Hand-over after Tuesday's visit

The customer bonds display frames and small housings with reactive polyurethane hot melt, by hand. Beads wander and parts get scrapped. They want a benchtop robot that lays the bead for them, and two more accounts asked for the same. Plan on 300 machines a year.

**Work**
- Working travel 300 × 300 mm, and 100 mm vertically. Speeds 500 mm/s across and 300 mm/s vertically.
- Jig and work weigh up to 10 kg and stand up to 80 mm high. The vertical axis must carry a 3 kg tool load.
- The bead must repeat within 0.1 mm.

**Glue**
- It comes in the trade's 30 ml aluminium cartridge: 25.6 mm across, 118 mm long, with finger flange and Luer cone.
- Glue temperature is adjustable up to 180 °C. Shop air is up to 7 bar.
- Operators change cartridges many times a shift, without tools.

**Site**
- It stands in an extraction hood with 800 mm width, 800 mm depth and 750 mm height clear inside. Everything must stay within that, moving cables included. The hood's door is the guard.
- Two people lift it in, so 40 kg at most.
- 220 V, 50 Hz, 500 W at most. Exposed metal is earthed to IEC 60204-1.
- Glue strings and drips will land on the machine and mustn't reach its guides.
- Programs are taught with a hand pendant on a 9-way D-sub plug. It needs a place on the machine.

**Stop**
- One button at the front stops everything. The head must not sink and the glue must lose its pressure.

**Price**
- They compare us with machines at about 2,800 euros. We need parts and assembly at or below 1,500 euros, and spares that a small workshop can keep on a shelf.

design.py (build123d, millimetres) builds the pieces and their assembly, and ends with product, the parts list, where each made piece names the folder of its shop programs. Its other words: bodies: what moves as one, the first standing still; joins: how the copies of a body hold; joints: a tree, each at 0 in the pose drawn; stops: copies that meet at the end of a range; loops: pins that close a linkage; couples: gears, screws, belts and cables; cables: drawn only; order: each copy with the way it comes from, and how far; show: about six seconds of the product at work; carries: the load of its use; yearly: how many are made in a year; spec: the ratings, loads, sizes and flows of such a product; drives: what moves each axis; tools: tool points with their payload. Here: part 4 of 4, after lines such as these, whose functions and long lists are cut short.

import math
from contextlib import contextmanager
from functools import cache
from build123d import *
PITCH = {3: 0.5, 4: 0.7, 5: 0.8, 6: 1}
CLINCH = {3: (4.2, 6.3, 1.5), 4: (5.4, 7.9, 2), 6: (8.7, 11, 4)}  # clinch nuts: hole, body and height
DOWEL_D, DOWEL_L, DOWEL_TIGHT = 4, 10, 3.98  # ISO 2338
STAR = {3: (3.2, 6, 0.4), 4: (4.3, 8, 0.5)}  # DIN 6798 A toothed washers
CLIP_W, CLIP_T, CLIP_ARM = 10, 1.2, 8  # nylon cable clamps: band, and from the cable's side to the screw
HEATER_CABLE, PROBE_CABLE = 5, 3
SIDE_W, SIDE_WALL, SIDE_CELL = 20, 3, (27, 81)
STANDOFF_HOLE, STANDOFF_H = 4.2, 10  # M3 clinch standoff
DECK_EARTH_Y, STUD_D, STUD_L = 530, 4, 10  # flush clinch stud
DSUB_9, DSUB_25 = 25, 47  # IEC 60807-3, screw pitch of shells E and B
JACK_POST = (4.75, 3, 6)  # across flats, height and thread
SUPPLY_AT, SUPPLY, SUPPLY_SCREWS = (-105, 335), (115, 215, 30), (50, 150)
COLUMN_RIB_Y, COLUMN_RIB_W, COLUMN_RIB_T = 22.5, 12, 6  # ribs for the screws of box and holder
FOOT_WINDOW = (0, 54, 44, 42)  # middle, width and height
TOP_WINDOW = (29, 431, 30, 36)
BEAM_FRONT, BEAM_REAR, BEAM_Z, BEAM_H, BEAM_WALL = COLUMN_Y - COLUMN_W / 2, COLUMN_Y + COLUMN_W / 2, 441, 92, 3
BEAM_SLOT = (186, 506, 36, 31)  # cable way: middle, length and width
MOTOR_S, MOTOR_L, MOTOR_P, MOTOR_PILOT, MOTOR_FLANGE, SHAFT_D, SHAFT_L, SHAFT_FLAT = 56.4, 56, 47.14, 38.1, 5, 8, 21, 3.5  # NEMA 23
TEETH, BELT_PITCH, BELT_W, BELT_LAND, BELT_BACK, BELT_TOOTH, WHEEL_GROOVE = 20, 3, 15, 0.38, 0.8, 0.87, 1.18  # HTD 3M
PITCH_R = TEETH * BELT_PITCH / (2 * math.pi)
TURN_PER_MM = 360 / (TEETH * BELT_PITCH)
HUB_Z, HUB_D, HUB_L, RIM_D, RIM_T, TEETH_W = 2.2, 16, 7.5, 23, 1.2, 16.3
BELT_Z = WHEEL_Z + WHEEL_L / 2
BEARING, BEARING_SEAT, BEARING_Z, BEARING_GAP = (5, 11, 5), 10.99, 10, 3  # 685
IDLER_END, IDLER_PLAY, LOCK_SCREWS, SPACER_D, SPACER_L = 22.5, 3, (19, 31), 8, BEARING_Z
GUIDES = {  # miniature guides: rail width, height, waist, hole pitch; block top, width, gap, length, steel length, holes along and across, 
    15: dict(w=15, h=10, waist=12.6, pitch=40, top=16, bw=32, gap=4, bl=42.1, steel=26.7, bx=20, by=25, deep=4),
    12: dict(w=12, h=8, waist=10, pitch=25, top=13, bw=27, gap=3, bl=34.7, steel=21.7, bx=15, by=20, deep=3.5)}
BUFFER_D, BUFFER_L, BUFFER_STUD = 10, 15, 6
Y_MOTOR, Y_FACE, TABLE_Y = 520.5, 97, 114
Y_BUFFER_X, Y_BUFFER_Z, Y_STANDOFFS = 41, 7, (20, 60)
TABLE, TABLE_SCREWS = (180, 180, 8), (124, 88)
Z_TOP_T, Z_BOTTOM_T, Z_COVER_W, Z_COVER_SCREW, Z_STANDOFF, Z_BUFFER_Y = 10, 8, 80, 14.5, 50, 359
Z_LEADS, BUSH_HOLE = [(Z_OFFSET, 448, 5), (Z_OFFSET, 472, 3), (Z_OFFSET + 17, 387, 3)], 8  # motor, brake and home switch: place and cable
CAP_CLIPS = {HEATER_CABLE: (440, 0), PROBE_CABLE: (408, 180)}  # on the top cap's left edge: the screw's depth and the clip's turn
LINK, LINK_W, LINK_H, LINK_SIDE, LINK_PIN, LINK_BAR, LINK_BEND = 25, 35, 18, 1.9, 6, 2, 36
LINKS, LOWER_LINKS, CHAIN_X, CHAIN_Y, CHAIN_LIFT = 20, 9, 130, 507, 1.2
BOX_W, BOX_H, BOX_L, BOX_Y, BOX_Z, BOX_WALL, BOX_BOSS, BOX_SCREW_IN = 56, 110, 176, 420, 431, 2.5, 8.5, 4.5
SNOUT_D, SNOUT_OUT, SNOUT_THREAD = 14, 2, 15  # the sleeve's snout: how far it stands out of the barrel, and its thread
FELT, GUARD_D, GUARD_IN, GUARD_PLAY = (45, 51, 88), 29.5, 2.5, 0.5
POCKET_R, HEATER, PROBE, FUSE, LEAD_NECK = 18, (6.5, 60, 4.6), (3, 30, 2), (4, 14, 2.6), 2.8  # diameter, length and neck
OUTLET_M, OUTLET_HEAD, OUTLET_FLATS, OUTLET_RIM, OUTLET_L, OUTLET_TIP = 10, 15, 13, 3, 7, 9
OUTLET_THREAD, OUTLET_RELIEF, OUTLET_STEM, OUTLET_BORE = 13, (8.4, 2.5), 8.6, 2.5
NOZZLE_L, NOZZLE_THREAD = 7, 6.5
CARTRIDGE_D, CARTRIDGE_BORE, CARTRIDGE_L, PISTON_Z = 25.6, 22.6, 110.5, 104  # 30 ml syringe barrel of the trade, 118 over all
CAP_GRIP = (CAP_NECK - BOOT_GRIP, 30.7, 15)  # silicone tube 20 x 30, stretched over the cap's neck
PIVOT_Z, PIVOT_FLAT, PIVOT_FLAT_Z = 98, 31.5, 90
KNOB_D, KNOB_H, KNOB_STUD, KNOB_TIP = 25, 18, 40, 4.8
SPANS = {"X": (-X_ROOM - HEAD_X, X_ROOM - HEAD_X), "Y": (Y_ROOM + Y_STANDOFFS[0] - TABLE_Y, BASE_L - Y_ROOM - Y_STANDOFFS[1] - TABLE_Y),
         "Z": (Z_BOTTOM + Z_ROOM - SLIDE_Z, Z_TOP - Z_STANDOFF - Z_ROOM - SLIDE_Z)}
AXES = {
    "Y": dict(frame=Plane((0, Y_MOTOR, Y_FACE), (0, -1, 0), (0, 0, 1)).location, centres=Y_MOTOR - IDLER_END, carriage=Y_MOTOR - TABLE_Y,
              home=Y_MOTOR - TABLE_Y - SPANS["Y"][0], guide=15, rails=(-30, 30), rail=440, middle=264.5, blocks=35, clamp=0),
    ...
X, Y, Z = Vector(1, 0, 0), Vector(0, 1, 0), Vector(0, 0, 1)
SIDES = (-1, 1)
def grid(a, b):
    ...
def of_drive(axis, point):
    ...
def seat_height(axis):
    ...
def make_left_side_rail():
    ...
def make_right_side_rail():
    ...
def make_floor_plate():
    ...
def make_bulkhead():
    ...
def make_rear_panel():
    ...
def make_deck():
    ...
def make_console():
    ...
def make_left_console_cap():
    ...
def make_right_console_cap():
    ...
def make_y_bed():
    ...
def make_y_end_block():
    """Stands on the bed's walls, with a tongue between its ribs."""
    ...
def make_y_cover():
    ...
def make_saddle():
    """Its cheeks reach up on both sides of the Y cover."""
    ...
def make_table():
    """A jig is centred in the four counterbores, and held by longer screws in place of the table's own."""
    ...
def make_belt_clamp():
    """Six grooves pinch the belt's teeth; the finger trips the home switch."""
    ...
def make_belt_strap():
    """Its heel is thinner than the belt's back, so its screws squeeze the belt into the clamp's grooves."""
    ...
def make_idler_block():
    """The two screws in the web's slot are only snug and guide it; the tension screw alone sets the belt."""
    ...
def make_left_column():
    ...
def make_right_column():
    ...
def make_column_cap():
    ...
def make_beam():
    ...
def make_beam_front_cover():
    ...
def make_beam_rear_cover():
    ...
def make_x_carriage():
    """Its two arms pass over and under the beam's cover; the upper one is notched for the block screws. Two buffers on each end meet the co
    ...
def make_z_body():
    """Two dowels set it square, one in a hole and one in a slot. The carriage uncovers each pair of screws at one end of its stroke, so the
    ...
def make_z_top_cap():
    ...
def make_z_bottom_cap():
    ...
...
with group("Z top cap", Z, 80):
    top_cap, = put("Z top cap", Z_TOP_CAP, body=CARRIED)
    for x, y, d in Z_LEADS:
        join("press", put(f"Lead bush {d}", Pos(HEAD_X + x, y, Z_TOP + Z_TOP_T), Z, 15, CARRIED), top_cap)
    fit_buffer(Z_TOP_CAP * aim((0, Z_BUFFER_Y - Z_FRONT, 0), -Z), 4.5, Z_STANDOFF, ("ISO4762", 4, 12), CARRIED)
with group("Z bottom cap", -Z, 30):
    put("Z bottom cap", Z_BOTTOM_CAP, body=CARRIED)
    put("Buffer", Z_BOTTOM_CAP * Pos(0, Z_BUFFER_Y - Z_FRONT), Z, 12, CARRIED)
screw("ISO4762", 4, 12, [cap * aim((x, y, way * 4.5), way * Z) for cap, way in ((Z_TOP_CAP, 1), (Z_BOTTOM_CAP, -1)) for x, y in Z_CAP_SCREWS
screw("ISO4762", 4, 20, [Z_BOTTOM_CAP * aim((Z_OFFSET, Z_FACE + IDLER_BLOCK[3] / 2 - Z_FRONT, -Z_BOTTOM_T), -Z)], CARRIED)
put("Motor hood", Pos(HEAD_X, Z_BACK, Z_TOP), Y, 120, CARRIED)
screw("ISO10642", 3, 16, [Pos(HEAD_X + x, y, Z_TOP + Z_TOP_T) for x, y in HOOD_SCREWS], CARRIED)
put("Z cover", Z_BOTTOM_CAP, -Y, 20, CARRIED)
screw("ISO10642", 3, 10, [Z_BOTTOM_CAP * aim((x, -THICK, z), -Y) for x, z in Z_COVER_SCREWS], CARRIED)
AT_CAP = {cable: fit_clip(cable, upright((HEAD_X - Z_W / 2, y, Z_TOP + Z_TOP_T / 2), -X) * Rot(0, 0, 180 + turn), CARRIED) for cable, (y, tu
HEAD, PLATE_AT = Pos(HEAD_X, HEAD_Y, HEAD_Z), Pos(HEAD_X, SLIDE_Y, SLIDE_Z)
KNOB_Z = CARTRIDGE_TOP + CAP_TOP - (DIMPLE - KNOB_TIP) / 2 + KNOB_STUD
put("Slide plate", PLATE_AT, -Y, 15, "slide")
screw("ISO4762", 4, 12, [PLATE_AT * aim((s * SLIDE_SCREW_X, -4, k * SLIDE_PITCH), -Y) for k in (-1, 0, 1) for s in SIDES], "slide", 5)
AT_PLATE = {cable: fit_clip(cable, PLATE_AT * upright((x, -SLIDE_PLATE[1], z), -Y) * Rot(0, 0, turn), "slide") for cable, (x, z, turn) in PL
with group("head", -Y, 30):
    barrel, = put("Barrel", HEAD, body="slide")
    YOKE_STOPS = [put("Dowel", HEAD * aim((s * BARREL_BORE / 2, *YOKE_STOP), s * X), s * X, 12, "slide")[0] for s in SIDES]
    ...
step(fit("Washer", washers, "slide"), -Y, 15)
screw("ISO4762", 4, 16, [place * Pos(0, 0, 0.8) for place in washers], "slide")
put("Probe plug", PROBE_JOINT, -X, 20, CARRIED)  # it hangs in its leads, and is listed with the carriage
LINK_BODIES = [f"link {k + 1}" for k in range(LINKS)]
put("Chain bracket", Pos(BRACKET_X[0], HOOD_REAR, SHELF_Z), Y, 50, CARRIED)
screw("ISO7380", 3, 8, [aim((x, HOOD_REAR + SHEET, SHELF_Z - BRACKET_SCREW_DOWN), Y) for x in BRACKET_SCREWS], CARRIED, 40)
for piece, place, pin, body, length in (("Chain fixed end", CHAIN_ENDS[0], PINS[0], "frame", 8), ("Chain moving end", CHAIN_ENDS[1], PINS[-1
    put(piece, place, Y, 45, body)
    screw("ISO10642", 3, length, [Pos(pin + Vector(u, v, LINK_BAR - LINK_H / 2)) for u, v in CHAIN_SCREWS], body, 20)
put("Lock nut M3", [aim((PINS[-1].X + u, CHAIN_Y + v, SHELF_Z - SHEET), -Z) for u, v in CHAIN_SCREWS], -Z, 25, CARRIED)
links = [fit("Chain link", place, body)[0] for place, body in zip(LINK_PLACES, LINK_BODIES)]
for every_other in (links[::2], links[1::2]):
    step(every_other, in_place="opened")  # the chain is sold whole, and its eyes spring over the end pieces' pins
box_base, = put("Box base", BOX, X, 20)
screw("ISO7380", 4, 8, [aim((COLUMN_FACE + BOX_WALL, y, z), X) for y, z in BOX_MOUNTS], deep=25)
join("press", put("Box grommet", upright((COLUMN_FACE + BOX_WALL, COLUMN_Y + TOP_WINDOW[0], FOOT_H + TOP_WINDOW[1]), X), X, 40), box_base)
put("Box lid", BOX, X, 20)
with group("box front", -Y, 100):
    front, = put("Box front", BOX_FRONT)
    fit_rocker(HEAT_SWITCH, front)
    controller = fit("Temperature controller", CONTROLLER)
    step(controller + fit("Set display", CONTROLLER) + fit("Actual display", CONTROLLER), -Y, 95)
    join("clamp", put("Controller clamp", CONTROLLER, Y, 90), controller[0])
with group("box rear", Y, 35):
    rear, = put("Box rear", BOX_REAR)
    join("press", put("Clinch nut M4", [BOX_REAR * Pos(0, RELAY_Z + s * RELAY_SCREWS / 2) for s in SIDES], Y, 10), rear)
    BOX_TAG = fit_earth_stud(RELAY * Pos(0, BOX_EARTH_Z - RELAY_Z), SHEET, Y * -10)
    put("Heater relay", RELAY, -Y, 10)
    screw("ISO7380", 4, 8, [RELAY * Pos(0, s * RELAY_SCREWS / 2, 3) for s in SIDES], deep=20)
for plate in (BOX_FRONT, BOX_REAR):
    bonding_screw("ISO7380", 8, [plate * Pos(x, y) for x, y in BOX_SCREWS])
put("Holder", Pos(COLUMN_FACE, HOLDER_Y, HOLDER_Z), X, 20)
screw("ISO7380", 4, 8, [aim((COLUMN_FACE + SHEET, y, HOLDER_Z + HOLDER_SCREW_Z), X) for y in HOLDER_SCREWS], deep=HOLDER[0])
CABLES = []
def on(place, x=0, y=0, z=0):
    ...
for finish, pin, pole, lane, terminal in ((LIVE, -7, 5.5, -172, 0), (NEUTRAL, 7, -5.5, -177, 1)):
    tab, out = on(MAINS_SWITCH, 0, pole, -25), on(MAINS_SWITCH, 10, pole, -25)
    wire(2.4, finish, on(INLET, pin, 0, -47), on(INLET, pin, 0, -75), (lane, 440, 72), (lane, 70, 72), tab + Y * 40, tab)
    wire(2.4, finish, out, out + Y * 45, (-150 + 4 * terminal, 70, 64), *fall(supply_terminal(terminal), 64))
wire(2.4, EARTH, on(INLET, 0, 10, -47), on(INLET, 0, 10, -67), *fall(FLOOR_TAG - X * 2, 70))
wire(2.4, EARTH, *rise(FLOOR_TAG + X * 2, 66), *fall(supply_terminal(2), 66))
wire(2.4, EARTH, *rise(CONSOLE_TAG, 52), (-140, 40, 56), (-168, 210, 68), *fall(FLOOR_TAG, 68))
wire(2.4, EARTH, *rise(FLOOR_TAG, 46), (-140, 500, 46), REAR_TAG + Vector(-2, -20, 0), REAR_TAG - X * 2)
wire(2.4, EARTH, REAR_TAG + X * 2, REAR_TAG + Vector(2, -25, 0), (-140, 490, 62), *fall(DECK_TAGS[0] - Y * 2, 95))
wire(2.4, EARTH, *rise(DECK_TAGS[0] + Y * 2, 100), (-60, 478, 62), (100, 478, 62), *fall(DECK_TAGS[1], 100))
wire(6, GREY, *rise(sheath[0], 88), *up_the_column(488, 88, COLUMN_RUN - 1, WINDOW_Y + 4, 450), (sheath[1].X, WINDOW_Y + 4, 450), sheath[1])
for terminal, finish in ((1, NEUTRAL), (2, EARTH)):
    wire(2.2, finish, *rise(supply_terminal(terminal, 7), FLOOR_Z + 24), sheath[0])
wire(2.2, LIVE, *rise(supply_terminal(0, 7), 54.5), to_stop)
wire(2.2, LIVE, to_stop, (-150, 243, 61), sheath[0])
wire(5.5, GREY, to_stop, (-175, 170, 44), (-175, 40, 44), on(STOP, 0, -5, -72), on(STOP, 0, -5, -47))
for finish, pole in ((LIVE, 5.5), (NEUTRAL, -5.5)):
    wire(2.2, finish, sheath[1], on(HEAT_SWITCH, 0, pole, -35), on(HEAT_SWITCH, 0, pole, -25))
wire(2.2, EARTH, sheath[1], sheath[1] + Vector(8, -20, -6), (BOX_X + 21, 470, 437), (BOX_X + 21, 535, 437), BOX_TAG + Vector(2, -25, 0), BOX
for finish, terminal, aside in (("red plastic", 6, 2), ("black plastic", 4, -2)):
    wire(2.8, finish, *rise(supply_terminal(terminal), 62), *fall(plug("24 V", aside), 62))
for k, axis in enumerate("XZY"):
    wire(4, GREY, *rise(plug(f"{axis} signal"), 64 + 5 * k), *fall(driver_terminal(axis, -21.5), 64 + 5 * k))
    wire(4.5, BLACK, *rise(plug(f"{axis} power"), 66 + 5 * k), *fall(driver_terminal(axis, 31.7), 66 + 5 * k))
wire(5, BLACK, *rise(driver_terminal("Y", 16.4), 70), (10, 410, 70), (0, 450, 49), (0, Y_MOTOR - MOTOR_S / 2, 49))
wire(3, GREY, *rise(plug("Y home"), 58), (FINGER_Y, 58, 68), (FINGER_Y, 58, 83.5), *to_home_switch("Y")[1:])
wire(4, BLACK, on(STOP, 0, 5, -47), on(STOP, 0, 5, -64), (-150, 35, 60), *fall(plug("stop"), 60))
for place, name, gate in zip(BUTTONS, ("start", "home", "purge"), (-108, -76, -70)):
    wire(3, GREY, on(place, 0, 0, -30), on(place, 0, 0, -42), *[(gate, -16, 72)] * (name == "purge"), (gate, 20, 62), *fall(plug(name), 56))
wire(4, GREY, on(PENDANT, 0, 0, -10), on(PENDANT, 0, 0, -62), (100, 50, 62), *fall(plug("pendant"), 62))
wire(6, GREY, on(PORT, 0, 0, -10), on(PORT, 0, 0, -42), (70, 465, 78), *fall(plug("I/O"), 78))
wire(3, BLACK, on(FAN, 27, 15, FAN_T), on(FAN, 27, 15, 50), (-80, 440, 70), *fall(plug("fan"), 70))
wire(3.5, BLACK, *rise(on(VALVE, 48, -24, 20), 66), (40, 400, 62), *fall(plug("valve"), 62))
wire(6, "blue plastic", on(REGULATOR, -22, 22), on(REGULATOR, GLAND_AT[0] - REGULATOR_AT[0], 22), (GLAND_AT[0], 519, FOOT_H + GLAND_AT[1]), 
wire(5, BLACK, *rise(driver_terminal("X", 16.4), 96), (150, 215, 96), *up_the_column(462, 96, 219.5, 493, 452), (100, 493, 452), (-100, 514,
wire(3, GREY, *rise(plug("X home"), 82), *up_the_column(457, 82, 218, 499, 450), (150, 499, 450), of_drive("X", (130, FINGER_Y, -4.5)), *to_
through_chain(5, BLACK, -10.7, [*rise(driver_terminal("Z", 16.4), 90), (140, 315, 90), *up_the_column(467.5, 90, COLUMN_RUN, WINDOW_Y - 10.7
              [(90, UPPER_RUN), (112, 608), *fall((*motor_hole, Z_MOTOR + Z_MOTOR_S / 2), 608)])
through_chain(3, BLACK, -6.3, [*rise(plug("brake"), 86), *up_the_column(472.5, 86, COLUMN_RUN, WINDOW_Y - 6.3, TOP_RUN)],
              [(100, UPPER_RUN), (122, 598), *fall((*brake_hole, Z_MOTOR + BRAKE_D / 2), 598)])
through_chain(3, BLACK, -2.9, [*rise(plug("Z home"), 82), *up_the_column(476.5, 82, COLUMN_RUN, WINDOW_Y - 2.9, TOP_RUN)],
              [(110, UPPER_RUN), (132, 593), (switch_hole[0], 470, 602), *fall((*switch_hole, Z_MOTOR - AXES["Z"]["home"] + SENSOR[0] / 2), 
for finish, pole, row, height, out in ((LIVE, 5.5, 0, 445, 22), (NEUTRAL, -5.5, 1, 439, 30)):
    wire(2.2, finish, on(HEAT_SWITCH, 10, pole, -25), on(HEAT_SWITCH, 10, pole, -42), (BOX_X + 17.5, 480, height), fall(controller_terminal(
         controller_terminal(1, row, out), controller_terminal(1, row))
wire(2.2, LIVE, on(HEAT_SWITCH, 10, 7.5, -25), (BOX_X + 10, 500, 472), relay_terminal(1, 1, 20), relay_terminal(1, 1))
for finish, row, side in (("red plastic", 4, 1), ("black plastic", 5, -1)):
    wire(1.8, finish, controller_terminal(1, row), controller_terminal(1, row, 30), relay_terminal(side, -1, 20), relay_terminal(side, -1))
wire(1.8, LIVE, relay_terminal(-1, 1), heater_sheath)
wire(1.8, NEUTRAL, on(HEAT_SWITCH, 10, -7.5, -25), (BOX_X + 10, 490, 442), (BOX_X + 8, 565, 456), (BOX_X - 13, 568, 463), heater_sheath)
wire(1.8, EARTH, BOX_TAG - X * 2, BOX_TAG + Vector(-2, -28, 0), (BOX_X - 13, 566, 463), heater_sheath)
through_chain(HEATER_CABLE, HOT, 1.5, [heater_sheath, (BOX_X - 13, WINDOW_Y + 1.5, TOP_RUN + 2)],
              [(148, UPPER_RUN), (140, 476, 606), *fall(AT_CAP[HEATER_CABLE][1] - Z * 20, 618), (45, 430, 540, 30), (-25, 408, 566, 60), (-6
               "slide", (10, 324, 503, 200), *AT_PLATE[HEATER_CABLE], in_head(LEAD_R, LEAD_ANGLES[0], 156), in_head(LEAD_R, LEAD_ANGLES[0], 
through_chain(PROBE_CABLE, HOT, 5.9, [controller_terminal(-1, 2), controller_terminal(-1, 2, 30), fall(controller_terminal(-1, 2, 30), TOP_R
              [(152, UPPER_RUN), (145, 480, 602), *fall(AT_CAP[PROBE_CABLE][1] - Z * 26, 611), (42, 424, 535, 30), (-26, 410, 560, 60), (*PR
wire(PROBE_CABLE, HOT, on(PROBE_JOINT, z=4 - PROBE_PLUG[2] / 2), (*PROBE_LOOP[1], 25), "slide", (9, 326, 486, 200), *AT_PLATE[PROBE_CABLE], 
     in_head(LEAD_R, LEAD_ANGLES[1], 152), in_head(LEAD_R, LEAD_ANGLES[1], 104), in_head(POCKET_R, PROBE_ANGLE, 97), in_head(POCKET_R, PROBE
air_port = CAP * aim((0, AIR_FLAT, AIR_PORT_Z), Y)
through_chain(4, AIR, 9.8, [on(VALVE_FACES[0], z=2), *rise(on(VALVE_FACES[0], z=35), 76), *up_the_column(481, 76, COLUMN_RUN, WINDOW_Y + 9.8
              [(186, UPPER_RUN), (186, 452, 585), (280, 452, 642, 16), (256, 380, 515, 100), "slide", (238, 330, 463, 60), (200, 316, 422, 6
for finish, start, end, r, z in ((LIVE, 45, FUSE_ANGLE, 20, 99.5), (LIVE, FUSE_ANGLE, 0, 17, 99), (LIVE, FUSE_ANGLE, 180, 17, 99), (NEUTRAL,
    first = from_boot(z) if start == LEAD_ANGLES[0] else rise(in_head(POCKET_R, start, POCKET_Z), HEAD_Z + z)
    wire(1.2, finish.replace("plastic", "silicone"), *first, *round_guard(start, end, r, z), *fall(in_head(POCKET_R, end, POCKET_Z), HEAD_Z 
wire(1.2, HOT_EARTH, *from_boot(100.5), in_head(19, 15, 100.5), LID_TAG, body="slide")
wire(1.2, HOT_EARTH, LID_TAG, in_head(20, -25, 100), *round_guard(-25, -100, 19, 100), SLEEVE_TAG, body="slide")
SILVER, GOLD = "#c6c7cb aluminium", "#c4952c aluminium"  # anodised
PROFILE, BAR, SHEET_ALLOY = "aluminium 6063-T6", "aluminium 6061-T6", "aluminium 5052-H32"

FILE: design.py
MADE = {
    (PROFILE, SILVER): ["Left side rail", "Right side rail", "Console", "Y bed", "Left column", "Right column", "Beam", "Z body", "Motor hood", "Box base", "Box lid"],
    (BAR, SILVER): ["Bulkhead", "Y end block", "Saddle", "Table", "Belt clamp", "Belt strap", "Idler block", "X carriage", "Z carriage", "Z top cap", "Z bottom cap", "Slide plate"],
    (SHEET_ALLOY, SILVER): ["Rear panel", "Left console cap", "Right console cap", "Y cover", "Column cap", "Beam front cover", "Beam rear cover", "Z cover", "Box front", "Box rear"],
    (BAR, GOLD): ["Barrel", "Barrel lid", "Air cap", "Yoke"],
    ("phenolic laminate", "#a3601c plastic"): ["Head bracket"],
    (BAR, "aluminium"): ["Heated sleeve"],
    ("galvanised steel DX51D", "zinc steel"): ["Floor plate"],
    ("steel DC01", "#cdced1 paint"): ["Deck"],
    ("steel DC01", "black paint"): ["Holder", "Chain bracket"],
    ("stainless steel 304", "stainless steel"): ["Heater retainer"],
    ("PPS-GF40", "#b9a98a plastic"): ["Insulator"],
    ("PTFE", "white plastic"): ["Lead guard"],
    ("brass C360", "brass"): ["Outlet"],
    ("FR4", "green plastic"): ["Motion board"]}


def thread(male, d, start, end, pitch=None):
    return {"male": male, "d": d, "pitch": pitch or PITCH[d], "from": list(start), "to": list(end)}


def unit(name, finish, material, grams, *threads, **more):
    return {"bought": name, "finish": finish, "material": material, "grams": grams, **({"threads": list(threads)} if threads else {}), **more}


def guide_block_unit(size, grams):
    g = GUIDES[size]
    return unit(f"miniature linear guide block MGN{size}C", "steel", "steel", grams, *[thread(False, 3, (x, y, g["top"]), (x, y, g["top"] - g["deep"])) for x, y in grid(g["bx"], g["by"])])


def fitting_unit(name, d, length, pitch, grams):
    return unit(f"push-in fitting {name}", "nickel brass", "brass", grams, thread(True, d, (0, 0, 0), (0, 0, -length), pitch))


def d_sub_unit(name, pitch, grams):
    return unit(name, "zinc steel", "steel", grams, *[thread(False, 3, (s * pitch / 2, 0, 0), (s * pitch / 2, 0, -3.5)) for s in SIDES])


STEPPER = "stepper motor NEMA 23, 56 long, 1.8 deg, 2.8 A, 1.2 N m, 8 mm D shaft"
# The slide weighs 19 N, and 48 N with its payload; the motor lifts 86 N at speed, and the brake holds 105 N
BRAKED = "stepper motor NEMA 24, 56 long, 1.8 deg, 2.8 A, 1.65 N m, 8 mm D shaft, with spring brake 56 x 29, 24 V 9 W, 1 N m"
HOLDING = {"X": 1200, "Y": 1200, "Z": 1650}  # N mm
EMERGENCY, ROCKER = "mushroom emergency stop switch for a 22 hole, head 30, 2 NC 10 A", "lit rocker switch, two poles, 250 V 16 A"
DRIVER_NAME, CONTROLLER_NAME = "stepper driver 24 V 3.5 A, microstepping", "PID temperature controller 48 x 48, 220 V 3 W, type K input, SSR output, alarm relay, standby at power-up"
CHAIN, CARTRIDGE = "cable drag chain 14 x 27, pitch 25, radius 40", "aluminium cartridge of hot melt glue, 30 ml, 118 long, with finger flange and Luer cone"
G18_PITCH = 0.907
BOUGHT = {
    **SCREWS,
    "Washer": {"bought": "ISO7089 M4"}, "Nut M4": {"bought": "ISO4032 M4"}, "Lock nut M3": {"bought": "ISO10511 M3"}, "Dowel": {"bought": f"ISO2338 {DOWEL_D}x{DOWEL_L}"},
    **{f"Clinch nut M{m}": {"bought": f"CLINCH M{m}"} for m in CLINCH}, "Clinch standoff": {"bought": f"STANDOFF M3x{STANDOFF_H}"}, "Clinch stud": {"bought": f"STUD M{STUD_D}x{STUD_L}"},
    **{f"Toothed washer M{m}": unit(f"toothed lock washer M{m}, DIN 6798 A", "stainless steel", "stainless steel 304", grams) for m, grams in ((3, 0.06), (4, 0.14))},
    **{f"Cable clamp {cable}": unit(f"nylon screw-mount cable clamp for a {cable} mm cable, {CLIP_W} wide, M4", "black plastic", "PA6", 0.6) for cable in CAP_CLIPS},
    "Jack post": unit("D-sub jack post, hexagon 4.75 x 3, M3 stud, tapped 4-40", "nickel brass", "brass", 0.7, thread(True, 3, (0, 0, 0), (0, 0, -JACK_POST[2]))),
    "Bearing inner ring": {"bought": "BEARING 685"}, "Bearing outer ring": {"bought": "BEARING 685"},
    "Spout ring": {"bought": "ORING 4x1", "material": "rubber FKM"}, "Cap ring": {"bought": "ORING 19x2", "material": "rubber FKM"},
    "Slot nut": unit("T-slot nut for profile, slot 6, M6, steel", "zinc steel", "steel", 6, thread(False, 6, (0, 0, 0.9), (0, 0, -5))),
    **{f"Standoff M4x{n}": unit(f"hexagon standoff M4 x {n}, female-female, 7 across flats, brass", "brass", "brass", {20: 5.57, 50: 16.4, 60: 20}[n],
                                  thread(False, 4, (0, 0, 0), (0, 0, 10)), thread(False, 4, (0, 0, n), (0, 0, n - 10))) for n in (*Y_STANDOFFS, Z_STANDOFF)},
    "Spacer sleeve": unit("steel spacer sleeve 5.1 x 8 x 10", "steel", "steel", 2.3), "Bearing spacer": unit("steel spacer sleeve 5.1 x 6.9 x 3", "steel", "steel", 0.4),
    "Foot": unit("rubber foot 38 x 25 with steel washer, for M6", "black rubber", "rubber", 28),
    "Buffer": unit("rubber buffer 10 x 15 with M4 stud", "black rubber", "rubber", 3, thread(True, 4, (0, 0, 0), (0, 0, -BUFFER_STUD))),
    **{f"{axis} rail": unit(f"miniature guide rail MGN{a['guide']}, {a['rail']} long", "steel", "steel", round(a["rail"] * {15: 1.06, 12: 0.65}[a["guide"]])) for axis, a in AXES.items()},
    "Guide block 15": guide_block_unit(15, 59), "Guide block 12": guide_block_unit(12, 34),
    "Motor": unit(STEPPER, "blackened steel", "steel", 500), "Motor rotor": unit(STEPPER, "steel", "steel", 200),
    "Brake motor": unit(BRAKED, "blackened steel", "steel", 820), "Brake motor rotor": unit(BRAKED, "steel", "steel", 240),
    "Pulley": unit("timing pulley HTD 3M, 20 teeth, for belt 15, bore 8", "aluminium", "aluminium", 13,
                   *[thread(False, 4, way * HUB_D / 2 + Z * SET_SCREW_Z, way * SHAFT_D / 2 + Z * SET_SCREW_Z) for way in (X, Y)]),
    "Idler": unit("toothed idler pulley HTD 3M, 20 teeth, for belt 15, seats 11", "aluminium", "aluminium", 8),
    **{f"{axis} belt": unit(f"timing belt HTD {2 * a['centres'] + TEETH * BELT_PITCH:.0f}-3M-{BELT_W}, steel cord", "black rubber", "rubber", round(0.08 * a["centres"]), flexible=True) for axis, a in AXES.items()},
    "Home switch": unit("slotted optical sensor 24 V, with lead", "black plastic", "PC", 6),
    "Chain link": unit(f"{CHAIN}: link", "black plastic", "PA6-GF30", 5),
    "Chain fixed end": unit(f"{CHAIN}: end with pins", "black plastic", "PA6-GF30", 5), "Chain moving end": unit(f"{CHAIN}: end with eyes", "black plastic", "PA6-GF30", 5),
    "Power supply": unit("enclosed power supply 220 V to 24 V 8.8 A 200 W", "aluminium", "aluminium", 660, *[thread(False, 4, (x, y, 0), (x, y, 4.5)) for x, y in grid(*SUPPLY_SCREWS)]),
    "Stepper driver": unit(DRIVER_NAME, "#1c1c1c aluminium", "aluminium", 180), "Driver plugs": unit(DRIVER_NAME, "green plastic", "PA6", 20),
    "Mains inlet": unit("IEC C14 inlet with fuse T 4 A and filter, 250 V", "black plastic", "PA6", 50),
    "Earth tag": unit("ring terminal M4, bare", "tin copper", "copper", 1), "Head earth tag": unit("ring terminal M3, bare, nickel-plated", "nickel copper", "copper", 0.4),
    "Fan": unit("fan 60 x 25, 24 V 2 W", "black plastic", "PBT-GF30", 64),
    "I/O socket": d_sub_unit("D-sub socket, 25 ways", DSUB_25, 12), "Pendant socket": d_sub_unit("D-sub socket, 9 ways", DSUB_9, 7),
    **{piece: unit(f"oblong rubber grommet for an opening of {w} x {h}", "black rubber", "rubber", grams)
       for piece, (y, z, w, h), grams in (("Base grommet", FOOT_WINDOW, 5), ("Box grommet", TOP_WINDOW, 2), ("Beam grommet", BEAM_SLOT, 1))},
    **{f"Lead bush {d}": unit(f"rubber grommet for an {BUSH_HOLE} mm hole, cable {d}", "black rubber", "rubber", 0.6) for x, y, d in Z_LEADS},
    "Gland": {"bought": "GLAND M12", "finish": "black plastic"},
    "Gland nut": unit("thin panel nut M12x1.5, hexagon 15, 2.8 thick, brass", "nickel brass", "brass", 2, thread(False, 12, (0, 0, 0), (0, 0, 2.8), 1.5)),
    "Rocker switch": unit(ROCKER, "black plastic", "PA6", 11), "Rocker": unit(ROCKER, "#e0281e plastic", "PC", 4),
    "Stop button": unit(EMERGENCY, "#d9a520 plastic", "PA6", 15, thread(True, 22, (0, 0, 0), (0, 0, -20), 1)), "Stop head": unit(EMERGENCY, "#b81c22 plastic", "PA6", 10),
    "Stop contacts": unit(EMERGENCY, "black plastic", "PA6", 25),
    "Stop nut": unit("thin panel nut M22x1, hexagon 25, 3 thick, brass", "nickel brass", "brass", 4, thread(False, 22, (0, 0, 0), (0, 0, 3), 1)),
    "Push button": unit("panel push button 19 mm, momentary, flush, 5 A", "stainless steel", "stainless steel 304", 18, thread(True, 19, (0, 0, 0), (0, 0, -16), 1)),
    "Button nut": unit("thin panel nut M19x1, hexagon 22, 3 thick, brass", "nickel brass", "brass", 3, thread(False, 19, (0, 0, 0), (0, 0, 3), 1)),
    "Air valve": unit("solenoid valve 3/2, normally closed, G1/8, 24 V 3 W", "aluminium", "aluminium", 106,
                      *[thread(False, G18, (x, y, 9), (x, y - math.copysign(8, y), 9), G18_PITCH) for x, y in VALVE_PORTS]),
    "Filter regulator": unit("air filter regulator G1/8, 0.5 to 7 bar, with gauge and bracket", "#303236 plastic", "aluminium", 220,
                             *[thread(False, G18, (s * 20, 22, 0), (s * 12, 22, 0), G18_PITCH) for s in SIDES]),
    "Fitting G1/8 for 4": fitting_unit("G1/8 for tube 4", G18, 6, G18_PITCH, 9), "Fitting G1/8 for 6": fitting_unit("G1/8 for tube 6", G18, 6, G18_PITCH, 10),
    "Fitting M5 for 4": fitting_unit("M5 for tube 4, all metal, FKM seals", 5, 4, None, 4),
    "Silencer": unit("sintered silencer G1/8", "brass", "brass", 6, thread(True, G18, (0, 0, 0), (0, 0, -6), G18_PITCH)),
    "Temperature controller": unit(CONTROLLER_NAME, "#1a1a1c plastic", "PC", 105), "Controller clamp": unit("panel clamp frame for a 48 x 48 instrument", "white plastic", "acetal (POM)", 4),
    "Set display": unit(CONTROLLER_NAME, "#30c050 plastic", "PC", 0.04), "Actual display": unit(CONTROLLER_NAME, "#ff4030 plastic", "PC", 0.04),
    "Heater relay": unit("solid state relay 10 A 240 V, input 3 to 32 V", "#26262a plastic", "PBT-GF30", 100),
    "Cartridge heater": unit("cartridge heater with insulated lead neck, 6.5 x 60, 220 V 125 W", "stainless steel", "stainless steel 304", 10),
    "Thermocouple": unit("thermocouple type K, 3 x 30", "stainless steel", "stainless steel 304", 2),
    "Thermal fuse": unit("thermal fuse 216 C 10 A 250 V, ceramic case", "white ceramic", "ceramic", 1),
    "Lead boot": unit(f"silicone strain relief boot 8 x 26, cable {HEATER_CABLE}", "black rubber", "silicone", 1),
    "Probe boot": unit(f"silicone strain relief boot 8 x 26, cable {PROBE_CABLE}", "black rubber", "silicone", 1),
    "Cap grip": unit("silicone tube 20 x 30, cut 15 long", "black rubber", "silicone", 7),
    "Probe plug": unit("miniature thermocouple plug and socket, type K, in line", "#2f8f55 plastic", "PA6", 7),
    "Felt sleeve": unit("insulating sleeve of glass fibre felt, 45 x 51, for 500 C", "#262626 felt", "glass fibre felt", 7),
    "Nozzle": unit("dispensing nozzle M4, bore 0.5, stainless", "stainless steel", "stainless steel 304", 1.5, thread(True, 4, (0, 0, 0), (0, 0, 5))),
    "Glue cartridge": unit(CARTRIDGE, "aluminium", "aluminium", 58), "Cartridge piston": unit(CARTRIDGE, "aluminium", "aluminium", 3),
    "Clamp knob": unit("star knob 25 with stud M6 x 40, phenolic", "black plastic", "steel", 15, thread(True, 6, (0, 0, 0), (0, 0, -KNOB_STUD)))}
PIECES = {**{piece: {"folder": piece.lower().replace(" ", "_"), "material": material, "finish": finish} for (material, finish), pieces in MADE.items() for piece in pieces}, **BOUGHT}
PIECES["Outlet"]["threads"] = [thread(True, OUTLET_M, (0, 0, OUTLET_THREAD), (0, 0, OUTLET_RELIEF[1]), 1)]
PIECES["Heated sleeve"]["threads"] = [thread(False, OUTLET_M, (0, 0, SNOUT_END), (0, 0, SNOUT_END + SNOUT_THREAD), 1)]

BUFFERS = {"Y": (("Saddle-1", 1), ("Saddle-1", 3)), "X": (("Left column-1", 5), ("Right column-1", 7)), "Z": (("Z carriage-1", 10), ("Z carriage-1", 9))}
STOPS = [{"joint": axis, "at": at, "between": [struck, f"Buffer-{k}"]} for axis, ends in BUFFERS.items() for at, (struck, k) in zip(SPANS[axis], ends)]
STOPS.append({"joint": "yoke", "at": 0, "between": ["Yoke-1", YOKE_STOPS[0]]})
NOZZLE_TIP = on(HEAD, z=-SNOUT_OUT - OUTLET_L - NOZZLE_L)
JOINTS, COUPLES, DRIVES = [], [], []
for k, (axis, fixed, moving, way, speed) in enumerate((("Y", "frame", "table", Y, 500), ("X", "frame", CARRIED, X, 500), ("Z", CARRIED, "slide", Z, 300)), 1):
    a, span = AXES[axis], SPANS[axis]
    JOINTS.append({"name": axis, "type": "slide", "on": fixed, "moves": moving, "at": list(of_drive(axis, (a["carriage"], a["rails"][0], seat_height(axis) + 7))), "axis": list(way), "range": list(span)})
    JOINTS += [{"name": f"{axis} {wheel}", "type": "hinge", "on": fixed, "moves": f"{axis} {wheel}", "at": list(of_drive(axis, (x, 0, BELT_Z))), "axis": list(out_of(a["frame"]))}
               for wheel, x in (("rotor", 0), ("idler", a["centres"]))]
    COUPLES += [{"follows": f"{axis} rotor", "drive": axis, "ratio": TURN_PER_MM * round(Plane(a["frame"]).x_dir.dot(way)), "between": [f"Pulley-{k}", f"Belt clamp-{k}"], "belt": f"{axis} belt-1"},
                {"follows": f"{axis} idler", "drive": f"{axis} rotor", "between": [f"Idler-{k}", f"Pulley-{k}"], "belt": f"{axis} belt-1"}]
    # The holding torque at rest and half of it at speed, on the pulley's pitch radius
    DRIVES.append({"joint": axis, "by": ["Brake motor-1", "Brake motor rotor-1"] if axis == "Z" else [f"Motor-{k}", f"Motor rotor-{k}"],
                   "rated": round(HOLDING[axis] / 2 / PITCH_R), "peak": int(HOLDING[axis] / PITCH_R), "speed": speed, "brake": axis == "Z"})
JOINTS += [{"name": "yoke", "type": "hinge", "on": "slide", "moves": "yoke", "at": list(on(HEAD, z=PIVOT_Z)), "axis": list(X), "range": [0, 145], "after": {"knob": 5 * 360}, "holds_by": ["Clamp knob-1", "Air cap-1"]},
           {"name": "knob", "type": "screw", "on": "yoke", "moves": "knob", "at": list(on(HEAD, z=KNOB_Z)), "axis": list(Z), "pitch": PITCH[6], "range": [0, 22 * 360], "comes_out": True}]


def chain_bends(travel):
    headings = chain_headings(travel)
    return [after - before for before, after in zip([0, *headings], headings)]


JOINTS += [{"name": f"pin {k + 1}", "type": "hinge", "on": LINK_BODIES[k - 1] if k else "frame", "moves": LINK_BODIES[k], "at": list(PINS[k]), "axis": list(Y), "range": [-2 - bend, 40 - bend], "limp": True}
           for k, bend in enumerate(chain_bends(0))]


def cross(start, end, seconds, **others):
    """X goes from start to end, and the chain rolls with it; two of its pins are left to close the loop. Other axes go along, each as (from, to)."""
    count = round(abs(end - start) / LINK)
    shares = [(k + 1) / count for k in range(count)]
    return [{"move": {"X": start + share * (end - start), **{axis: round(a + share * (b - a), 1) for axis, (a, b) in others.items()},
                      **{f"pin {k + 1}": round(now - drawn, 2) for k, (now, drawn) in enumerate(zip(chain_bends(start + share * (end - start)), chain_bends(0))) if k not in (LOWER_LINKS - 1, LOWER_LINKS + 5)}},
             "seconds": round(seconds / count, 3), "steady": True} for share in shares]


SHOW = [*cross(0, -75, 0.9, Y=(0, 100)), {"move": {"Z": -78}, "seconds": 0.6}, *cross(-75, -200, 0.9), {"move": {"Y": 220}, "seconds": 0.8, "steady": True},
        *cross(-200, -75, 0.9), {"move": {"Y": 100}, "seconds": 0.8, "steady": True}, {"move": {"Z": 0}, "seconds": 0.5}, *cross(-75, 0, 0.9, Y=(100, 0))]

if __name__ == "__main__":
    assembly = Compound(children=[
        PLACES["Floor plate"][0] * make_floor_plate(),  # Floor plate-1
        PLACES["Motion board"][0] * make_motion_board(),  # Motion board-1
        PLACES["Left side rail"][0] * make_left_side_rail(),  # Left side rail-1
        PLACES["Right side rail"][0] * make_right_side_rail(),  # Right side rail-1
        PLACES["Bulkhead"][0] * make_bulkhead(),  # Bulkhead-1
        PLACES["Y bed"][0] * make_y_bed(),  # Y bed-1
        *[place * make_idler_block() for place in PLACES["Idler block"]],  # Idler block
        *[place * make_belt_clamp() for place in PLACES["Belt clamp"]],  # Belt clamp
        *[place * make_belt_strap() for place in PLACES["Belt strap"]],  # Belt strap
        PLACES["Saddle"][0] * make_saddle(),  # Saddle-1
        *[place * make_y_end_block() for place in PLACES["Y end block"]],  # Y end block
        *[place * make_deck() for place in PLACES["Deck"]],  # Deck
        PLACES["Rear panel"][0] * make_rear_panel(),  # Rear panel-1
        PLACES["Y cover"][0] * make_y_cover(),  # Y cover-1
        PLACES["Table"][0] * make_table(),  # Table-1
        PLACES["Console"][0] * make_console(),  # Console-1
        PLACES["Left console cap"][0] * make_left_console_cap(),  # Left console cap-1
        PLACES["Right console cap"][0] * make_right_console_cap(),  # Right console cap-1
        PLACES["Left column"][0] * make_left_column(),  # Left column-1
        PLACES["Beam"][0] * make_beam(),  # Beam-1
        PLACES["X carriage"][0] * make_x_carriage(),  # X carriage-1
        PLACES["Right column"][0] * make_right_column(),  # Right column-1
        *[place * make_column_cap() for place in PLACES["Column cap"]],  # Column cap
        PLACES["Beam front cover"][0] * make_beam_front_cover(),  # Beam front cover-1
        PLACES["Beam rear cover"][0] * make_beam_rear_cover(),  # Beam rear cover-1
        PLACES["Z body"][0] * make_z_body(),  # Z body-1
        PLACES["Z carriage"][0] * make_z_carriage(),  # Z carriage-1
        PLACES["Z top cap"][0] * make_z_top_cap(),  # Z top cap-1
        PLACES["Z bottom cap"][0] * make_z_bottom_cap(),  # Z bottom cap-1
        PLACES["Motor hood"][0] * make_motor_hood(),  # Motor hood-1
        PLACES["Z cover"][0] * make_z_cover(),  # Z cover-1
        PLACES["Slide plate"][0] * make_slide_plate(),  # Slide plate-1
        PLACES["Head bracket"][0] * make_head_bracket(),  # Head bracket-1
        PLACES["Barrel"][0] * make_barrel(),  # Barrel-1
        PLACES["Insulator"][0] * make_insulator(),  # Insulator-1
        PLACES["Heated sleeve"][0] * make_heated_sleeve(),  # Heated sleeve-1
        PLACES["Heater retainer"][0] * make_heater_retainer(),  # Heater retainer-1
        PLACES["Lead guard"][0] * make_lead_guard(),  # Lead guard-1
        PLACES["Outlet"][0] * make_outlet(),  # Outlet-1
        PLACES["Barrel lid"][0] * make_barrel_lid(),  # Barrel lid-1
        PLACES["Air cap"][0] * make_air_cap(),  # Air cap-1
        PLACES["Yoke"][0] * make_yoke(),  # Yoke-1
        PLACES["Chain bracket"][0] * make_chain_bracket(),  # Chain bracket-1
        PLACES["Box base"][0] * make_box_base(),  # Box base-1
        PLACES["Box lid"][0] * make_box_lid(),  # Box lid-1
        PLACES["Box front"][0] * make_box_front(),  # Box front-1
        PLACES["Box rear"][0] * make_box_rear(),  # Box rear-1
        PLACES["Holder"][0] * make_holder(),  # Holder-1
        *[place * make_clinch_nut(6) for place in PLACES["Clinch nut M6"]],  # Clinch nut M6
        *[place * make_ring(3, STANDOFF_HOLE, STANDOFF_H) for place in PLACES["Clinch standoff"]],  # Clinch standoff
        *[place * make_clinch_nut(4) for place in PLACES["Clinch nut M4"]],  # Clinch nut M4
        *[place * make_clinch_nut(3) for place in PLACES["Clinch nut M3"]],  # Clinch nut M3
        *[place * make_stud() for place in PLACES["Clinch stud"]],  # Clinch stud
        *[place * make_ring(*STAR[3]) for place in PLACES["Toothed washer M3"]],  # Toothed washer M3
        *[place * make_ring(*STAR[4]) for place in PLACES["Toothed washer M4"]],  # Toothed washer M4
        *[place * make_earth_tag(4) for place in PLACES["Earth tag"]],  # Earth tag
        *[place * make_earth_tag(3) for place in PLACES["Head earth tag"]],  # Head earth tag
        *[place * make_jack_post() for place in PLACES["Jack post"]],  # Jack post
        *[place * make_cable_clamp(HEATER_CABLE) for place in PLACES["Cable clamp 5"]],  # Cable clamp 5
        *[place * make_cable_clamp(PROBE_CABLE) for place in PLACES["Cable clamp 3"]],  # Cable clamp 3
        PLACES["Probe plug"][0] * make_probe_plug(),  # Probe plug-1
        *[place * make_nut(4, 7, 3.2) for place in PLACES["Nut M4"]],  # Nut M4
        *[place * make_foot() for place in PLACES["Foot"]],  # Foot
        PLACES["Power supply"][0] * make_power_supply(),  # Power supply-1
        *[place * make_driver_case() for place in PLACES["Stepper driver"]],  # Stepper driver
        *[place * make_driver_terminals() for place in PLACES["Driver plugs"]],  # Driver plugs
        PLACES["Air valve"][0] * make_valve(),  # Air valve-1
        PLACES["Fitting G1/8 for 4"][0] * make_fitting(G18, 6, 13, 4),  # Fitting G1/8 for 4-1
        *[place * make_fitting(G18, 6, 13, 6) for place in PLACES["Fitting G1/8 for 6"]],  # Fitting G1/8 for 6
        PLACES["Silencer"][0] * make_silencer(),  # Silencer-1
        *[place * make_slot_nut() for place in PLACES["Slot nut"]],  # Slot nut
        PLACES["Base grommet"][0] * make_grommet(*FOOT_WINDOW[2:], SIDE_W),  # Base grommet-1
        *[place * make_rail("Y") for place in PLACES["Y rail"]],  # Y rail
        *[place * make_home_switch() for place in PLACES["Home switch"]],  # Home switch
        *[place * make_guide_block(15) for place in PLACES["Guide block 15"]],  # Guide block 15
        *[place * make_motor(False) for place in PLACES["Motor"]],  # Motor
        *[place * make_rotor() for place in PLACES["Motor rotor"]],  # Motor rotor
        *[place * make_pulley() for place in PLACES["Pulley"]],  # Pulley
        *[place * make_ring(5.1, SPACER_D, SPACER_L) for place in PLACES["Spacer sleeve"]],  # Spacer sleeve
        *[place * make_idler() for place in PLACES["Idler"]],  # Idler
        *[place * make_bearing_outer() for place in PLACES["Bearing outer ring"]],  # Bearing outer ring
        *[place * make_ring(BEARING[0], 6.9, BEARING[2]) for place in PLACES["Bearing inner ring"]],  # Bearing inner ring
        *[place * make_ring(5.1, 6.9, BEARING_GAP) for place in PLACES["Bearing spacer"]],  # Bearing spacer
        PLACES["Y belt"][0] * make_belt("Y"),  # Y belt-1
        *[place * make_standoff(Y_STANDOFFS[0]) for place in PLACES["Standoff M4x20"]],  # Standoff M4x20
        *[place * make_buffer() for place in PLACES["Buffer"]],  # Buffer
        *[place * make_standoff(Y_STANDOFFS[1]) for place in PLACES["Standoff M4x60"]],  # Standoff M4x60
        PLACES["Mains inlet"][0] * make_inlet(),  # Mains inlet-1
        PLACES["Fan"][0] * make_fan(),  # Fan-1
        PLACES["I/O socket"][0] * make_d_sub(DSUB_25),  # I/O socket-1
        PLACES["Gland"][0] * make_gland(),  # Gland-1
        PLACES["Gland nut"][0] * make_nut(12, 15, 2.8),  # Gland nut-1
        PLACES["Filter regulator"][0] * make_regulator(),  # Filter regulator-1
        PLACES["Stop button"][0] * make_stop_body(),  # Stop button-1
        PLACES["Stop head"][0] * make_stop_head(),  # Stop head-1
        PLACES["Stop nut"][0] * make_nut(22, 25, 3),  # Stop nut-1
        PLACES["Stop contacts"][0] * make_stop_contacts(),  # Stop contacts-1
        *[place * make_push_button() for place in PLACES["Push button"]],  # Push button
        *[place * make_nut(19, 22, 3) for place in PLACES["Button nut"]],  # Button nut
        *[place * make_rocker_housing() for place in PLACES["Rocker switch"]],  # Rocker switch
        *[place * make_rocker() for place in PLACES["Rocker"]],  # Rocker
        PLACES["Pendant socket"][0] * make_d_sub(DSUB_9),  # Pendant socket-1
        *[place * make_dowel() for place in PLACES["Dowel"]],  # Dowel
        PLACES["Beam grommet"][0] * make_grommet(*BEAM_SLOT[2:], BEAM_WALL),  # Beam grommet-1

        *[place * make_rail("X") for place in PLACES["X rail"]],  # X rail
        *[place * make_guide_block(12) for place in PLACES["Guide block 12"]],  # Guide block 12
        PLACES["X belt"][0] * make_belt("X"),  # X belt-1
        PLACES["Z rail"][0] * make_rail("Z"),  # Z rail-1
        PLACES["Brake motor"][0] * make_motor(True),  # Brake motor-1
        PLACES["Brake motor rotor"][0] * make_rotor(),  # Brake motor rotor-1
        PLACES["Z belt"][0] * make_belt("Z"),  # Z belt-1
        PLACES["Lead bush 5"][0] * make_lead_bush(5),  # Lead bush 5-1
        *[place * make_lead_bush(3) for place in PLACES["Lead bush 3"]],  # Lead bush 3
        PLACES["Standoff M4x50"][0] * make_standoff(Z_STANDOFF),  # Standoff M4x50-1
        *[place * make_ring(4.3, 9, 0.8) for place in PLACES["Washer"]],  # Washer
        *[place * make_insert(*HEATER) for place in PLACES["Cartridge heater"]],  # Cartridge heater
        PLACES["Thermocouple"][0] * make_insert(*PROBE),  # Thermocouple-1
        PLACES["Thermal fuse"][0] * make_insert(*FUSE),  # Thermal fuse-1
        PLACES["Felt sleeve"][0] * make_ring(*FELT),  # Felt sleeve-1
        PLACES["Nozzle"][0] * make_nozzle(),  # Nozzle-1
        PLACES["Spout ring"][0] * make_o_ring(4, 1),  # Spout ring-1
        PLACES["Lead boot"][0] * make_lead_boot(HEATER_CABLE),  # Lead boot-1
        PLACES["Probe boot"][0] * make_lead_boot(PROBE_CABLE),  # Probe boot-1
        PLACES["Glue cartridge"][0] * make_cartridge(),  # Glue cartridge-1
        PLACES["Cartridge piston"][0] * make_piston(),  # Cartridge piston-1
        PLACES["Cap ring"][0] * make_o_ring(19, 2),  # Cap ring-1
        PLACES["Cap grip"][0] * make_ring(*CAP_GRIP),  # Cap grip-1
        PLACES["Fitting M5 for 4"][0] * make_fitting(5, 4, 10, 4),  # Fitting M5 for 4-1
        PLACES["Clamp knob"][0] * make_knob(),  # Clamp knob-1
        PLACES["Chain fixed end"][0] * make_chain_link(eyes=False),  # Chain fixed end-1
        PLACES["Chain moving end"][0] * make_chain_link(pins=False),  # Chain moving end-1
        *[place * make_lock_nut() for place in PLACES["Lock nut M3"]],  # Lock nut M3
        *[place * make_chain_link() for place in PLACES["Chain link"]],  # Chain link
        PLACES["Box grommet"][0] * make_grommet(*TOP_WINDOW[2:], BOX_WALL + COLUMN_RIB_T),  # Box grommet-1
        PLACES["Temperature controller"][0] * make_controller(),  # Temperature controller-1
        PLACES["Set display"][0] * make_controller_display(0),  # Set display-1
        PLACES["Actual display"][0] * make_controller_display(1),  # Actual display-1
        PLACES["Controller clamp"][0] * make_controller_clamp(),  # Controller clamp-1
        PLACES["Heater relay"][0] * make_solid_state_relay(),  # Heater relay-1
        *[place * make_screw("ISO7380", 3, 6) for place in PLACES["Button screw M3x6"]],  # Button screw M3x6
        *[place * make_screw("ISO7380", 3, 8) for place in PLACES["Button screw M3x8"]],  # Button screw M3x8
        *[place * make_screw("ISO7380", 3, 10) for place in PLACES["Button screw M3x10"]],  # Button screw M3x10
        *[place * make_screw("ISO7380", 4, 6) for place in PLACES["Button screw M4x6"]],  # Button screw M4x6
        *[place * make_screw("ISO7380", 4, 8) for place in PLACES["Button screw M4x8"]],  # Button screw M4x8
        *[place * make_screw("ISO7380", 4, 10) for place in PLACES["Button screw M4x10"]],  # Button screw M4x10
        *[place * make_screw("ISO7380", 4, 12) for place in PLACES["Button screw M4x12"]],  # Button screw M4x12
        *[place * make_screw("ISO7380", 4, 16) for place in PLACES["Button screw M4x16"]],  # Button screw M4x16
        *[place * make_screw("ISO7380", 4, 30) for place in PLACES["Button screw M4x30"]],  # Button screw M4x30
        *[place * make_screw("ISO7380", 5, 12) for place in PLACES["Button screw M5x12"]],  # Button screw M5x12
        *[place * make_screw("ISO7380", 5, 16) for place in PLACES["Button screw M5x16"]],  # Button screw M5x16
        *[place * make_screw("ISO7380", 5, 20) for place in PLACES["Button screw M5x20"]],  # Button screw M5x20
        *[place * make_screw("ISO4762", 3, 8) for place in PLACES["Cap screw M3x8"]],  # Cap screw M3x8
        *[place * make_screw("ISO4762", 3, 10) for place in PLACES["Cap screw M3x10"]],  # Cap screw M3x10
        *[place * make_screw("ISO4762", 3, 16) for place in PLACES["Cap screw M3x16"]],  # Cap screw M3x16
        *[place * make_screw("ISO4762", 3, 22) for place in PLACES["Cap screw M3x22"]],  # Cap screw M3x22
        *[place * make_screw("ISO4762", 4, 12) for place in PLACES["Cap screw M4x12"]],  # Cap screw M4x12
        *[place * make_screw("ISO4762", 4, 16) for place in PLACES["Cap screw M4x16"]],  # Cap screw M4x16
        *[place * make_screw("ISO4762", 4, 20) for place in PLACES["Cap screw M4x20"]],  # Cap screw M4x20
        *[place * make_screw("ISO4762", 4, 25) for place in PLACES["Cap screw M4x25"]],  # Cap screw M4x25
        *[place * make_screw("ISO4762", 5, 12) for place in PLACES["Cap screw M5x12"]],  # Cap screw M5x12
        *[place * make_screw("ISO4762", 5, 16) for place in PLACES["Cap screw M5x16"]],  # Cap screw M5x16
        *[place * make_screw("ISO4762", 5, 30) for place in PLACES["Cap screw M5x30"]],  # Cap screw M5x30
        *[place * make_screw("ISO4762", 6, 12) for place in PLACES["Cap screw M6x12"]],  # Cap screw M6x12
        *[place * make_screw("ISO4762", 6, 16) for place in PLACES["Cap screw M6x16"]],  # Cap screw M6x16
        *[place * make_screw("ISO10642", 3, 8) for place in PLACES["Countersunk screw M3x8"]],  # Countersunk screw M3x8
        *[place * make_screw("ISO10642", 3, 10) for place in PLACES["Countersunk screw M3x10"]],  # Countersunk screw M3x10
        *[place * make_screw("ISO10642", 3, 16) for place in PLACES["Countersunk screw M3x16"]],  # Countersunk screw M3x16
        *[place * make_screw("ISO4026", 4, 4) for place in PLACES["Set screw M4x4"]],  # Set screw M4x4
    ])

product = {
    "name": "Benchtop three-axis hot melt dispenser",
    "yearly": 300,
    "pieces": PIECES,
    "bodies": BODIES,  # cartridge, air cap and nozzle are taken out in use, but are listed with the slide
    "joins": JOINS,
    "joints": JOINTS,  # buttons, rockers, fan wheel, valve, brake and the cartridge's piston move within their bought units, and have no joints
    "stops": STOPS,
    "loops": [{"between": [LINK_BODIES[-1], CARRIED], "at": list(PINS[-1]), "axis": list(Y)}],
    "couples": COUPLES,
    "drives": DRIVES,
    "tools": [{"on": "Nozzle-1", "at": list(NOZZLE_TIP), "payload_kg": 3}, {"on": "Table-1", "at": [0, TABLE_Y, TABLE_Z + TABLE[2]], "payload_kg": 10}],
    "carries": [{"on": ["Table-1"], "newtons": 100}],
    # 220 V, 2.3 A: inlet with T 4 A fuse -> switch under the console -> 24 V supply, and on by a three-core cable to the side box's switch, its live core through the stop button's second contact.
    # Earth: inlet -> floor stud -> console stud, rear panel stud -> both decks' studs, and supply -> box stud -> a screw of its own in the barrel's lid -> one in the heated sleeve.
    # Rear panel, side rails, columns and beam are masked from anodising where they meet, and bond there.
    # Screws on toothed washers, in bare threads, bond the box's plates and halves, and the barrel to both its lid (four) and the sleeve (three).
    # 24 V, 8.8 A, from the supply to the board: 5 V logic (0.15 A), fan (0.1 A), three home switches, pendant and I/O sockets, three buttons and the stop button, each by its own lead.
    # Home switches and the eight outside inputs drive optocouplers at 4 mA.
    # 24 V behind the board's stop relay (10 A), whose coil the stop button opens: three drivers (2 A each), and by the board's outputs the Z brake (0.38 A) and the air valve (0.13 A).
    # Each driver (3.5 A) takes step, direction and enable from the board, and feeds its motor (2.8 A) by four cores of 0.5 mm2.
    # Side box, 220 V, 1.2 A: switch -> controller, and -> solid state relay (10 A) -> thermal fuse -> two heaters of 125 W. The thermocouple runs back to the controller.
    # Air, to 7 bar: filter regulator -> 3/2 valve -> 4 mm tube -> air cap.
    # Most cables are drawn as one sheath, without their cores, ferrules and keyed plugs; cores that leave a sheath begin at its end
    "cables": CABLES,
    "order": STEPS[0],
    "show": SHOW,
    "spec": {"grams": 35000,
             "volts": 220, "watts": 500, "hot": {"Cartridge heater-1": 180, "Cartridge heater-2": 180},
             "flows": [{"of": "air", "bar": 7, "in": list(on(air_port, z=1)), "out": list(on(HEAD, z=PISTON_Z + 5)), "bore": 2},
                       {"of": "hot melt glue", "bar": 7, "in": list(on(HEAD, z=PISTON_Z - 15)), "out": list(NOZZLE_TIP + Z * 0.5), "bore": 0.4}],
             "loads": [{"in": "Glue cartridge-1", "bar": 7}]}}
